We sell holders and lens tubes for microscopes and laser benches, and customers ask for an adjustable light stop to go in them. We need a hand-operated iris diaphragm, supplied without a mount of its own.

1. The opening must adjust without steps from 2 mm or less to at least 30 mm. It need not shut fully.
2. The opening must look round: its widest and narrowest widths may differ by 3% at most. No light may pass anywhere else, at any setting.
3. It drops into our plain 49 mm seat, so the body is 49 mm, +0/-0.1. It rests on a shoulder of 38 mm bore, under a retaining ring of 47 mm bore. There is up to 6.5 mm between the two, and the ring screws down onto the body.
4. The holder's wall is 7 mm thick. Its cut-out spans 110 degrees, is open to the front and starts 1 mm above the shoulder. The hand control must come out there, reach at least 5 mm past the wall, and end no more than 16 mm from the body.
5. One finger moves it with 0.3 to 2.5 N, and it stays where it is left.
6. Both ends of travel have a firm stop. A 20 N push anywhere on the control must do no damage.
7. Mass is 15 g at most, as it also hangs in light plastic holders.
8. It is used indoors at -10 to 60 °C and wiped with alcohol. No oil or grease may reach the optics. Our service bench must be able to open, clean and refit it.
9. We expect to sell 5,000 a year. It is a middle-priced product: customers buy several, but expect a precise feel.

We have lathes, mills, presses, a moulding shop and an assembly room. Outside firms do casting, wire forming, cold heading, sheet work, grinding, heat treatment, plating and anodising.

## Design

**What the brief fixes**

1. **Room is scarcest along the radius.** A 49 mm body with a 30 mm opening leaves 9.5 mm a side for the closing parts, their drive and the wall. The depth is 6.5 mm.

2. **The stop load sizes the hand control.** The worst sideways case is 20 N at the control's outer end, with the control already against its stop. The same push along the optical axis has no stop to lean on. In normal use the load is only friction, which must be neither too small nor too large.

**Closing a round hole inside a narrow rim**

3. **Swinging blades.** Two sliding plates would make an angular opening, and each would need 15 mm of room to clear a 30 mm hole. A disc of fixed holes has steps. Curved blades that swing about pins near the rim fold back into a narrow ring.

4. **Fourteen blades.** At a 1.5 mm opening, each blade's 17 mm arc has moved 16.25 mm off centre. The flats then lie at 0.750 mm radius and the corners at 0.768 mm, a difference of 2.4%. Twelve blades would give 0.775 mm, or 3.4%, and miss the target. A second set of blades could close the hole fully, but nobody asks for that.

5. **A 34 mm full opening.** The blades are 5.8 mm wide and lie between radii of 17 and 22.8 mm, in a chamber of 23 mm radius. At the smallest opening, one end of each blade covers about 25 degrees at the edge of the bore, against a pitch of 25.7. The far ends of other blades cover the slivers.

6. **Blades of 0.05 mm spring steel.** At full opening they overlap five or six deep, so the stack is 0.3 mm in a 0.7 mm chamber. At 0.1 mm thick, six would fill 0.6 mm and leave almost no room to weave over and under each other.

**Turning fourteen blades with one finger**

7. **Fixed pivots below, radial slots above.** Each blade has one pin in a floor hole at 19.9 mm radius and one in a slot of a drive ring. The pins are 37.5 mm apart. The ring turns 94 degrees and swings each blade 48 degrees. The drive pin slides between radii of 17.6 and 21.1 mm, so the slots run out into the ring's bore. Closed inner ends would stand inside the 17 mm radius of the full opening.

8. **Pins riveted into dimples.** A head standing on a blade would catch its neighbours. Each head is 0.05 mm high in a dimple 0.06 mm deep. The pins are 1.42 mm across in 1.5 mm holes and slots. They reach 0.96 mm from the blade's face, which is more than the chamber's depth, so a sagging blade stays engaged. The floor is 1 mm thick, so the pivot pins end 0.04 mm short of the holder's shoulder.

9. **The drive ring runs dry.** It is 47 mm across in a 47.1 mm mouth and sits on a ledge 0.55 mm wide. Housing and ring are the same aluminium alloy, so their clearance hardly changes with temperature. The ring's rim also stands behind the wall slot and closes it to light.

**Keeping the setting, and still opening for service**

10. **One waved snap ring holds and brakes.** A rolled-over rim couldn't be reopened. A threaded ring would need setting and locking to give a steady drag. A 0.3 mm spring-steel ring fits in the 0.6 mm between the drive ring and the groove's roof. Its three troughs press the drive ring down with an estimated 2.6 N. With friction of 0.25 on two faces, the drag at the knob is 2 × 0.25 × 2.6 N × 23/35.65 = 0.8 N.

**A lever through a closed wall**

11. **Screwed in last.** The drive ring enters from the front, so a lever made in one piece with it would need a slot cut through the snap ring's groove. A separate lever goes in through a closed slot 2.1 mm wide, and the slot's ends are the stops. The lever stands 13.9 mm out of the body, with a 3 × 5.5 mm knob.

12. **M2 thread in hardened 420 stainless steel.** With 20 N at the end (radius 38.4 mm), the stop at 24.5 mm reacts with 31 N. The moment at the thread is 20 × 14.9 − 31.4 × 1 = 267 N mm. On the 1.51 mm root that is 790 MPa, against about 1,300 MPa yield at 48 HRC. A push along the optical axis gives 20 × 14.9 = 298 N mm, or 880 MPa.

13. **The aluminium thread is the limit.** The alloy yields at 240 to 276 MPa in tension, about 350 MPa in bearing and 140 MPa in shear. In a rim 1.75 mm wide, the sideways push would put 257 N mm on its middle, and about 6 × 257/(2 × 1.75²) = 250 MPa on the hole's edge. A push along the optical axis would give 20 × 15.8 = 316 N mm and 310 MPa. Each half of the thread would then press with 271 N on metal that is only 0.35 mm thick in places, and shear it at 271/(2 × 0.35 × 0.875) = 440 MPa. So the rim is 3.75 mm wide and the thread fills it. Sideways, 245 N mm now give 52 MPa. Along the optical axis, 20 × 16.8 = 336 N mm give 72 MPa, and each half's 134 N shears the thin metal at 134/(2 × 0.35 × 1.875) = 102 MPa.

**Making 5,000 irises and 70,000 blades**

- **Housing and drive ring:** 6061-T6, turned from tube, then drilled and milled, and anodised black. In brass their 3,100 mm³ would weigh 26 g, over the limit for the whole product. Die-casting alloys anodise poorly, and the fits would need turning anyway.
- **Blades:** dimpled, pierced and blanked from hard strip, then brushed and blackened. The volume pays for a die. Blades this limp can't be tumbled.
- **Blade pins:** 140,000 a year, cold headed from C10C steel. The shoulder lets each pin stand square while its tail is spread.
- **Snap ring:** blanked from hard strip and creased into waves.
- **Lever:** cold headed, with the thread rolled before hardening. The shank stays at the 1.74 mm thread blank.
- **Bought in:** strip, wire, tube and threadlocker. There are no catalogue parts.

**Weaving the blades together**

1. Rivet a pivot pin under one end of each blade and a drive pin on top of the other.
2. Lay the blades in the housing one on another, pivot pins in successive holes. Bend the first noses up and tuck the last five blades under them.
3. Lower the drive ring over the drive pins, its tapped hole at the wall slot.
4. Squeeze the snap ring through the mouth and let it spring into its groove.
5. Screw the lever in with a drop of low-strength threadlocker until the thread's run-out wedges.
6. Work it from stop to stop, gauge both openings and look for stray light.

**Check against the brief**

| Need | Verdict |
|---|---|
| 1. Opening | 34 mm: met. 1.5 mm by geometry: to be tested, as the blades must bend past each other there |
| 2. Roundness | Probably missed at the smallest openings: 2.4% by geometry leaves 0.6%, or 0.009 mm at 1.5 mm, and the pins' 0.08 mm play adds to it unless all blades take it up alike. No headed pin in an anodised hole fits that closely, so before release samples must be measured and the buyer asked from which opening up the 3% must hold; the model keeps this play |
| 2. Stray light | To be tested on woven blades |
| 3. Seat | Met: turned to 48.95 mm before anodising, 5.6 mm thick |
| 4. Cut-out and reach | Met: the lever sweeps 99 of the 110 degrees with its own width, stays 1.65 mm above the shoulder where the cut-out starts at 1 mm, reaches 6.9 mm past the wall and ends 13.9 mm from the body |
| 5. Finger force | To be tested: 0.8 N from the snap ring, perhaps 1.4 N near the smallest opening. The lever's own weight, under 0.01 N, can't shift the setting; whether the bent blades spring back is to be tested too |
| 6. Stops, 20 N | To be tested, sideways against a stop and along the optical axis: by the sums the steel keeps a third of its strength in reserve, and the thin metal round the drive ring's hole a quarter, both without the preload of the wedged run-out, which must be added to the sums before release |
| 7. Mass | Met: 12 g |
| 8. Temperature, alcohol, no grease | Temperature and grease met, alcohol open until the buyer says how much water it holds, as the blades can rust: dry metal parts and one cured drop of threadlocker; steel and aluminium differ by under 0.02 mm over a blade's pin spacing from 20 to 60 °C |
| 8. Service | Met: the lever unscrews with its round knob held in a pin vice, and the snap ring has a notch for a pick |
| 9. Volume and price | The processes suit the volume; not costed, which must be done before release. Precise feel isn't shown: the slots' play alone is up to 0.16 mm at the knob, so the buyer must judge samples, and closer slots may be needed |

**Trade-offs and open points**

- Play in the pins gives lost motion, so a fine setting is approached from one side.
- Drag rises near the smallest opening.
- Blackened steel blades rust if they are left wet. If the buyer's alcohol is watery, they, their pins and the snap ring must be of stainless steel.
- Only 0.3 mm of wall remains between the lever slot and the snap ring's groove. A push on the knob toward the front can lift the drive ring until the shank, with 0.18 mm of play, bears on this wall; its stress is still to be calculated, and the wall thickened if it is too high.

design.py (build123d, millimetres) builds the pieces and their assembly, and ends with product, the parts list, where each made piece names the folder of its shop programs. Its other words: bodies: what moves as one, the first standing still; joins: how the copies of a body hold; joints: a tree, each at 0 in the pose drawn; holds_by: the pair that keeps a setting, or hand, or load; flexible: thin and springy; stops: copies that meet at the end of a range; loops: pins that close a linkage; order: each copy with the way it comes from, and how far; show: about six seconds of the product at work; along: threaded on before the wire is fixed; bends: pressed aside as the other moves; yearly: how many are made in a year; spec: the ratings, loads, sizes and flows of such a product.

FILE: design.py
"""Manual iris diaphragm: 49 mm outside, aperture 1.5 to 34 mm, fourteen blades."""
from math import asin, atan2, degrees, radians, sqrt, tan
from build123d import *

BLADES = 14
PITCH = 360 / BLADES
FULL_APERTURE, LEAST_APERTURE = 34, 1.5
SET_APERTURE = 30.4
STANDING = (Align.CENTER, Align.CENTER, Align.MIN)

# Housing
OUTSIDE_D, HEIGHT = 49, 5.6  # goes into a plain 49 mm seat
OUTSIDE_UNDER = 0.05  # turned to the middle of +0/-0.1, so that it enters when anodised
EDGE_R, EDGE_BREAK = 0.3, 0.1
MOUTH_D = 47.1
FLOOR, BACK_CHAMFER = 1, 0.7  # the bore flares toward the back
CHAMBER_D, SEAT_Z = 46, 1.7  # room of the blades, and the ledge that carries the drive ring
GROOVE_D, GROOVE_W, GROOVE_TOP = 47.7, 0.7, 5.2  # for the snap ring
PIVOT_R = 19.9  # circle of the pivot holes
GUIDE_W = 1.5  # pivot holes and drive slots
WALL_SLOT_W = 2.1  # the lever's thread passes through it

# Drive ring
RING_D = MOUTH_D - 0.1  # runs dry in the mouth, so that nothing creeps onto the blades
RING_BORE, RIM_BORE = 34.4, 39.5  # the rim is wide enough to hold the lever's thread
FLANGE, RING_H = 0.8, 2.9
RING_LEAD = 0.2  # leads the ring into the mouth and past the groove
CROWN_BORE = 43.5  # the crown is the rim's outer part, under the snap ring
CROWN_R, CROWN_AT = 4, (RING_D + CROWN_BORE) / 4  # the snap ring slides on the rim's crown, clear of its edges
CROWN_DROP = CROWN_R - sqrt(CROWN_R ** 2 - (RING_D / 2 - CROWN_AT) ** 2)
SLOT_END_R, SLOT_DEPTH = 22, FLANGE + 0.25  # the slots run on under the rim, and clear the pins' tops
THREAD_D, THREAD_PITCH = 2, 0.4  # M2 for the lever
THREAD_Z = RING_H / 2  # above the ring's underside
TAP_END_R, DRILL_END_R = 17.8, 17.1  # tap and drill run on through the rim and graze the flange

# Blade
BLADE_T = 0.05
BLADE_W = 2 * PIVOT_R - FULL_APERTURE
BLADE_SPAN, DRIVE_R = 134, 20.8  # place of the drive pin at full aperture
NOSE_X, NOSE_CORNER = 16, 0.3  # a flat on the nose clears the chamber's wall
DIMPLE_D, DIMPLE_H = 1.3, 0.06  # sinks each rivet head under the face that the other blades slide on
BLADE_TILT, BLADE_LIFT = 0.85, 0.045  # drawn flat and tilted; real blades bend and twist where these cut each other

# Blade pin, a shouldered rivet
PIN_D, PIN_H, PIN_EDGE = GUIDE_W - 0.08, 0.9, 0.15  # taller than the chamber, so that a sagging blade stays engaged
TAIL_D, CLINCH_H = 0.95, DIMPLE_H - 0.01  # as set in the dimple

# Snap ring
SNAP_BORE, SNAP_T = CROWN_BORE, 0.3
SNAP_D = GROOVE_D + 0.2  # drawn at its free size; fitted, it is sprung in against the groove's floor
SNAP_GAP, SNAP_GAP_AT, SNAP_CORNER = 20, 162, 0.2
NOTCH_W, NOTCH_R, NOTCH_AT = 1.2, 23.5, 23  # for a pick; degrees from the middle of the gap
WAVES = 3  # shallow, between the drive ring and the groove's roof
WAVE_H = GROOVE_TOP - SEAT_Z - RING_H - SNAP_T  # as fitted; drawn as flat facets
WAVE_SLOPE = WAVE_H / (CROWN_AT + GROOVE_D / 2)  # of the radial creases, up and down in turn
SNAP_FREE = 3.5  # degrees pressed out of each crease: 2.6 N on the drive ring, 2 to 3.5 N if the room is 0.1 off

# Lever
SHANK_D = THREAD_D - 0.65 * THREAD_PITCH  # the blank that the thread is rolled from
KNOB_D, KNOB_L, KNOB_EDGE = 3, 5.5, 0.4
LEVER_TIP_R, LEVER_END_R = 19.5, 38.4
LEVER_L = LEVER_END_R - LEVER_TIP_R
THREAD_L = RING_D / 2 - LEVER_TIP_R  # its tapered run-out wedges in the mouth of the ring's hole
TIP_CHAMFER, SHOULDER_EDGE = 0.35, 0.2
LEVER_Z = SEAT_Z + THREAD_Z

# The linkage, for a blade whose pivot lies on +x
PIVOT = Vector(PIVOT_R, 0)
DRIVE = Vector(DRIVE_R, 0).rotate(Axis.Z, BLADE_SPAN)
CHORD = DRIVE - PIVOT
CHORD_ANGLE = degrees(atan2(CHORD.Y, CHORD.X))
DIMPLES = [Pos(PIVOT_R, 0, BLADE_T) * Rot(X=180), Pos(DRIVE)]  # on the face opposite each pin, z toward the pin


def swing(aperture):
    """How far a blade has swung in from full aperture, in degrees."""
    return 2 * degrees(asin((FULL_APERTURE - aperture) / (4 * PIVOT_R)))


def ring_angle(aperture):
    """The angle about the axis from a blade's pivot to its drive pin."""
    pin = PIVOT + CHORD.rotate(Axis.Z, swing(aperture))
    return degrees(atan2(pin.Y, pin.X)) % 360


# The lever lies on +x, midway between two slots; counter-clockwise closes
OPEN, CLOSED = (ring_angle(a) - ring_angle(SET_APERTURE) for a in (FULL_APERTURE, LEAST_APERTURE))
FIRST_SLOT = PITCH / 2
FIRST_PIVOT = FIRST_SLOT - ring_angle(SET_APERTURE)
STOP_PLAY = degrees((WALL_SLOT_W - SHANK_D) / OUTSIDE_D)
WALL_SLOT_ENDS = (OPEN + STOP_PLAY, CLOSED - STOP_PLAY)  # the shank stops against them


def make_housing():
    with BuildPart() as housing:
        with BuildSketch(Plane.XZ) as section:
            Polygon((FULL_APERTURE / 2, 0), (OUTSIDE_D / 2, 0), (OUTSIDE_D / 2, HEIGHT), (MOUTH_D / 2, HEIGHT),
                    (MOUTH_D / 2, SEAT_Z), (CHAMBER_D / 2, SEAT_Z), (CHAMBER_D / 2, FLOOR),
                    (FULL_APERTURE / 2, FLOOR), align=None)
            fillet(section.vertices().group_by(Axis.X)[-1], EDGE_R)
            back, floor = section.vertices().group_by(Axis.X)[0].sort_by(Axis.Y)
            chamfer(back, BACK_CHAMFER)
            chamfer(floor, EDGE_BREAK)
            chamfer(section.vertices().group_by(Axis.Y)[-1].sort_by(Axis.X)[0], EDGE_BREAK)
            with Locations((0, GROOVE_TOP)):
                Rectangle(GROOVE_D / 2, GROOVE_W, align=(Align.MIN, Align.MAX), mode=Mode.SUBTRACT)
        revolve(axis=Axis.Z)
        with PolarLocations(PIVOT_R, BLADES, FIRST_PIVOT):
            Hole(GUIDE_W / 2)
        # Lever slot, with round ends
        start, end = WALL_SLOT_ENDS
        with BuildSketch(Plane.XZ.rotated((0, 0, start))):
            with Locations((PIVOT_R, LEVER_Z)):
                Rectangle(PIVOT_R, WALL_SLOT_W, align=(Align.MIN, Align.CENTER))
        revolve(axis=Axis.Z, revolution_arc=end - start, mode=Mode.SUBTRACT)
        for angle in WALL_SLOT_ENDS:
            with BuildSketch(Plane.YZ.rotated((0, 0, angle))):
                with Locations((0, LEVER_Z)):
                    Circle(WALL_SLOT_W / 2)
            extrude(amount=OUTSIDE_D, mode=Mode.SUBTRACT)
    return housing.part


def make_drive_ring():
    with BuildPart() as ring:
        with BuildSketch(Plane.XZ) as section:
            with BuildLine():
                wall = Polyline((CROWN_BORE / 2, RING_H - CROWN_DROP), (RIM_BORE / 2, RING_H - CROWN_DROP),
                                (RIM_BORE / 2, FLANGE), (RING_BORE / 2, FLANGE),
                                (RING_BORE / 2, 0), (RING_D / 2, 0), (RING_D / 2, RING_H - CROWN_DROP))
                ThreePointArc(wall @ 1, (CROWN_AT, RING_H), wall @ 0)
            make_face()
            chamfer(section.vertices().group_by(Axis.X)[0], EDGE_BREAK)
            chamfer(section.vertices().group_by(Axis.X)[-1].sort_by(Axis.Y)[0], RING_LEAD)
        revolve(axis=Axis.Z)
        # Drive slots, open to the bore
        with BuildSketch():
            with PolarLocations(RING_BORE / 2, BLADES, FIRST_SLOT):
                SlotOverall(2 * SLOT_END_R - RING_BORE, GUIDE_W)
        extrude(amount=SLOT_DEPTH, mode=Mode.SUBTRACT)
        # Tapped hole for the lever
        for end_r, diameter in ((DRILL_END_R, THREAD_D - THREAD_PITCH), (TAP_END_R, THREAD_D)):
            with BuildSketch(Plane.YZ.offset(end_r)):
                with Locations((0, THREAD_Z)):
                    Circle(diameter / 2)
            extrude(amount=RING_D / 2, mode=Mode.SUBTRACT)
    return ring.part


def blade_outline():
    """A round-ended arc about the origin; its inner edge is the aperture's."""
    with BuildSketch() as outline:
        with BuildLine(mode=Mode.PRIVATE) as middle:
            CenterArc((0, 0), PIVOT_R, 0, BLADE_SPAN)
        SlotArc(middle.wire(), BLADE_W)
        split(bisect_by=Plane.YZ.offset(-NOSE_X))
        fillet(outline.vertices().group_by(Axis.X)[0], NOSE_CORNER)
    return outline.sketch


def make_blade():
    with BuildPart() as blade:
        extrude(blade_outline(), BLADE_T)
        with Locations(*DIMPLES):
            with Locations((0, 0, BLADE_T)):
                Cone(DIMPLE_D / 2 + DIMPLE_H, DIMPLE_D / 2, DIMPLE_H, align=STANDING)
            Cone(DIMPLE_D / 2 + DIMPLE_H, DIMPLE_D / 2, DIMPLE_H, align=STANDING, mode=Mode.SUBTRACT)
            Hole(TAIL_D / 2)
    return blade.part


def make_blade_pin():
    """Stands on its shoulder at z = 0; the tail goes through the blade and is spread in the dimple."""
    with BuildPart() as pin:
        Cylinder(PIN_D / 2, PIN_H, align=STANDING)
        fillet(pin.edges().sort_by(Axis.Z)[-1], PIN_EDGE)
        with Locations((0, 0, -BLADE_T)):
            Cylinder(TAIL_D / 2, BLADE_T, align=STANDING)
        with Locations((0, 0, -BLADE_T - CLINCH_H)):
            Cone(DIMPLE_D / 2 + CLINCH_H, DIMPLE_D / 2, CLINCH_H, align=STANDING)
    return pin.part


def snap_ring_outline():
    """The flat ring, its gap on +x."""
    with BuildSketch() as outline:
        Circle(SNAP_D / 2)
        Circle(SNAP_BORE / 2, mode=Mode.SUBTRACT)
        half_gap = SNAP_D * tan(radians(SNAP_GAP / 2))
        Polygon((0, 0), (SNAP_D, -half_gap), (SNAP_D, half_gap), align=None, mode=Mode.SUBTRACT)
        with PolarLocations(NOTCH_R + NOTCH_W / 2, 1, NOTCH_AT):
            SlotCenterToCenter(NOTCH_W, NOTCH_W, mode=Mode.SUBTRACT)
        fillet(outline.vertices().filter_by(lambda v: v.X > 0 and abs(v.Y) < half_gap / 2), SNAP_CORNER)
    return outline.sketch


def crease(k):
    """The way that crease k of the snap ring points from the axis; 0 falls in the gap."""
    return Vector(1, 0, WAVE_SLOPE * (-1) ** k).rotate(Axis.Z, k * 180 / WAVES)


def make_snap_ring():
    """A wave spring: its troughs bear on the drive ring, its crests and both ends on the groove's roof."""
    with BuildPart() as ring:
        for k in range(2 * WAVES):
            with BuildLine(mode=Mode.PRIVATE) as facet:
                Polyline((0, 0, 0), crease(k) * SNAP_D, crease(k + 1) * SNAP_D, close=True)
            extrude(Face(facet.wire()), SNAP_T, dir=(0, 0, 1))
        extrude(snap_ring_outline(), SNAP_T + WAVE_H, both=True, mode=Mode.INTERSECT)
    return ring.part


def make_lever():
    """Along z, from the threaded tip to the knob. Like a stud, it tightens on its thread's run-out."""
    with BuildPart() as lever:
        Cylinder(THREAD_D / 2, THREAD_L, align=STANDING)
        chamfer(lever.edges().sort_by(Axis.Z)[0], TIP_CHAMFER)
        with Locations((0, 0, THREAD_L)):
            Cylinder(SHANK_D / 2, LEVER_L - THREAD_L, align=STANDING)
        with Locations((0, 0, LEVER_L - KNOB_L)):
            Cylinder(KNOB_D / 2, KNOB_L, align=STANDING)
        shoulder, end = lever.edges().filter_by(GeomType.CIRCLE).group_by(Axis.Z)[-2:]
        fillet(end, KNOB_EDGE)
        fillet(shoulder, SHOULDER_EDGE)
    return lever.part


# Each blade lies tilted, pivot end under its neighbours and nose over them at every aperture
UPHILL = CHORD_ANGLE + PITCH / 2
TILT = Rot(Z=UPHILL) * Rot(Y=-BLADE_TILT) * Rot(Z=-UPHILL)
BLADE_PLACES = [Rot(Z=FIRST_PIVOT + k * PITCH) * Pos(PIVOT_R, 0, FLOOR + BLADE_LIFT) * Rot(Z=swing(SET_APERTURE))
                * TILT * Pos(-PIVOT) for k in range(BLADES)]
PIVOT_PLACES, DRIVE_PLACES = ([place * dimple * Pos(Z=DIMPLE_H + BLADE_T) for place in BLADE_PLACES] for dimple in DIMPLES)

if __name__ == "__main__":
    blade, pin = make_blade(), make_blade_pin()
    assembly = Compound(children=[
        Location() * make_housing(),  # Housing-1
        *[place * blade for place in BLADE_PLACES],  # Blade
        *[place * pin for place in PIVOT_PLACES],  # Pivot pin
        *[place * pin for place in DRIVE_PLACES],  # Drive pin
        Location((0, 0, SEAT_Z)) * make_drive_ring(),  # Drive ring-1
        Location((0, 0, SEAT_Z + RING_H + WAVE_SLOPE * CROWN_AT), SNAP_GAP_AT) * make_snap_ring(),  # Snap ring-1
        Location((LEVER_TIP_R, 0, LEVER_Z), (0, 90, 0)) * make_lever(),  # Lever-1
    ])

NUMBERS = range(1, BLADES + 1)
UP = [0, 0, 1]
KNOB = [LEVER_END_R - KNOB_L / 2, 0, LEVER_Z]
ANODISED = "#38383a anodised"
PIN = {"folder": "blade_pin", "material": "cold-heading steel C10C", "finish": "blackened steel", "set": True}
# The snap ring's drag is worked out; what the blades add near the least aperture is an estimate
PUSH = {"joint": "lever", "grip": "Lever-1", "at": KNOB, "hold": "Housing-1", "source": "worked",
        "by": ["Snap ring-1", ["Snap ring-1", "Drive ring-1"], "drag of the woven blades"]}

product = {
    "name": "Iris diaphragm 49 mm, aperture 1.5 to 34 mm",
    "yearly": 5000,
    "pieces": {
        "Housing": {"folder": "housing", "material": "aluminium 6061-T6", "finish": ANODISED},
        "Drive ring": {"folder": "drive_ring", "material": "aluminium 6061-T6", "finish": ANODISED,
                       "threads": [{"male": False, "d": THREAD_D, "pitch": THREAD_PITCH,
                                    "from": [RING_D / 2, 0, THREAD_Z], "to": [RIM_BORE / 2, 0, THREAD_Z]}]},
        "Blade": {"folder": "blade", "material": "spring steel", "finish": "blackened steel", "flexible": True},
        "Pivot pin": PIN,
        "Drive pin": PIN,
        "Snap ring": {"folder": "snap_ring", "material": "spring steel", "finish": "blackened steel", "flexible": True},
        "Lever": {"folder": "lever", "material": "stainless steel 420", "finish": "stainless steel",
                  "threads": [{"male": True, "d": THREAD_D, "pitch": THREAD_PITCH,
                               "from": [0, 0, 0], "to": [0, 0, THREAD_L]}]},
    },
    "bodies": {"housing": ["Housing-1", "Snap ring-1"], "ring": ["Drive ring-1", "Lever-1"],
               **{f"blade {n}": [f"Blade-{n}", f"Pivot pin-{n}", f"Drive pin-{n}"] for n in NUMBERS}},
    "joins": [["Snap ring-1", "Housing-1", "snap"],
              ["Lever-1", "Drive ring-1", "glue"],  # a drop of low-strength threadlocker
              *[[f"{kind} pin-{n}", f"Blade-{n}", "stake"] for n in NUMBERS for kind in ("Pivot", "Drive")]],
    "joints": [
        {"name": "lever", "type": "hinge", "on": "housing", "moves": "ring", "at": [0, 0, SEAT_Z], "axis": UP,
         "range": [OPEN, CLOSED], "holds_by": ["Snap ring-1", "Drive ring-1"]},
        *[{"name": f"swing {n}", "type": "hinge", "on": "housing", "moves": f"blade {n}", "at": place.position,
           "axis": UP, "range": [swing(a) - swing(SET_APERTURE) for a in (FULL_APERTURE, LEAST_APERTURE)]}
          for n, place in zip(NUMBERS, PIVOT_PLACES)]],
    "loops": [{"between": ["ring", f"blade {n}"], "type": "slot", "at": place.position, "axis": UP,
               "along": Vector(1, 0).rotate(Axis.Z, FIRST_SLOT + (n - 1) * PITCH)}
              for n, place in zip(NUMBERS, DRIVE_PLACES)],
    "bends": [[f"Blade-{n}", f"Blade-{n % BLADES + 1}"] for n in NUMBERS],
    "stops": [{"joint": "lever", "at": end, "between": ["Lever-1", "Housing-1"]} for end in (OPEN, CLOSED)],
    "order": [
        *[{"group": f"pinned blade {n}", "steps": [
            {"put": [f"Blade-{n}"]},
            {"put": [f"Pivot pin-{n}"], "from": pivot.z_axis.direction, "travel": 2},
            {"put": [f"Drive pin-{n}"], "from": drive.z_axis.direction, "travel": 2}]}
          for n, pivot, drive in zip(NUMBERS, PIVOT_PLACES, DRIVE_PLACES)],
        {"put": ["Housing-1"]},
        # Each blade is laid on the one before; the first ones' noses are bent up while the last five are tucked under them
        *[{"put": [f"@pinned blade {n}"], "from": UP, "travel": 8} for n in reversed(NUMBERS)],
        {"put": ["Drive ring-1"], "from": UP, "travel": 8},
        {"put": ["Snap ring-1"], "from": UP, "travel": 12},  # squeezed to pass the mouth
        {"put": ["Lever-1"], "from": [1, 0, 0], "travel": 7}],  # screwed in until its run-out is tight
    "show": [{"move": {"lever": OPEN}, "seconds": 0.7}, {"move": {"lever": CLOSED}, "seconds": 2.8},
             {"move": {"lever": 0}, "seconds": 2.5}],
    "spec": {
        "size": [OUTSIDE_D / 2 + LEVER_END_R, OUTSIDE_D, HEIGHT], "grams": 12,
        "mates": [], "wetted": [], "meets": ["ethanol"], "range_c": [-20, 80],  # only light passes; its seat follows no standard
        "work": [{"drive": "lever", "by": "finger", "out": "swing 1", "travel": swing(LEAST_APERTURE)}],
        "loads": [{"joint": "lever", "newtons": 25}],  # a hand's full force on a stop
        "acts": [
            {"act": "lift", "mate": "49 mm holder", "grip": "Housing-1", "at": [0, -OUTSIDE_D / 2, HEIGHT / 2],
             "by": ["weight"], "curve": [[0, 0.1], [20, 0.1]], "source": "worked"},
            {"act": "stop down", **PUSH, "from": OPEN, "to": CLOSED,
             "curve": [[OPEN, 0], [OPEN + 1, 0.9], [OPEN + 3, 0.8], [CLOSED - 25, 0.9], [CLOSED - 1, 1.4], [CLOSED, 2]]},
            {"act": "open up", **PUSH, "from": CLOSED, "to": OPEN,
             "curve": [[CLOSED, 0], [CLOSED - 1, 1.2], [CLOSED - 25, 0.85], [OPEN + 1, 0.8], [OPEN, 2]]}]},
}
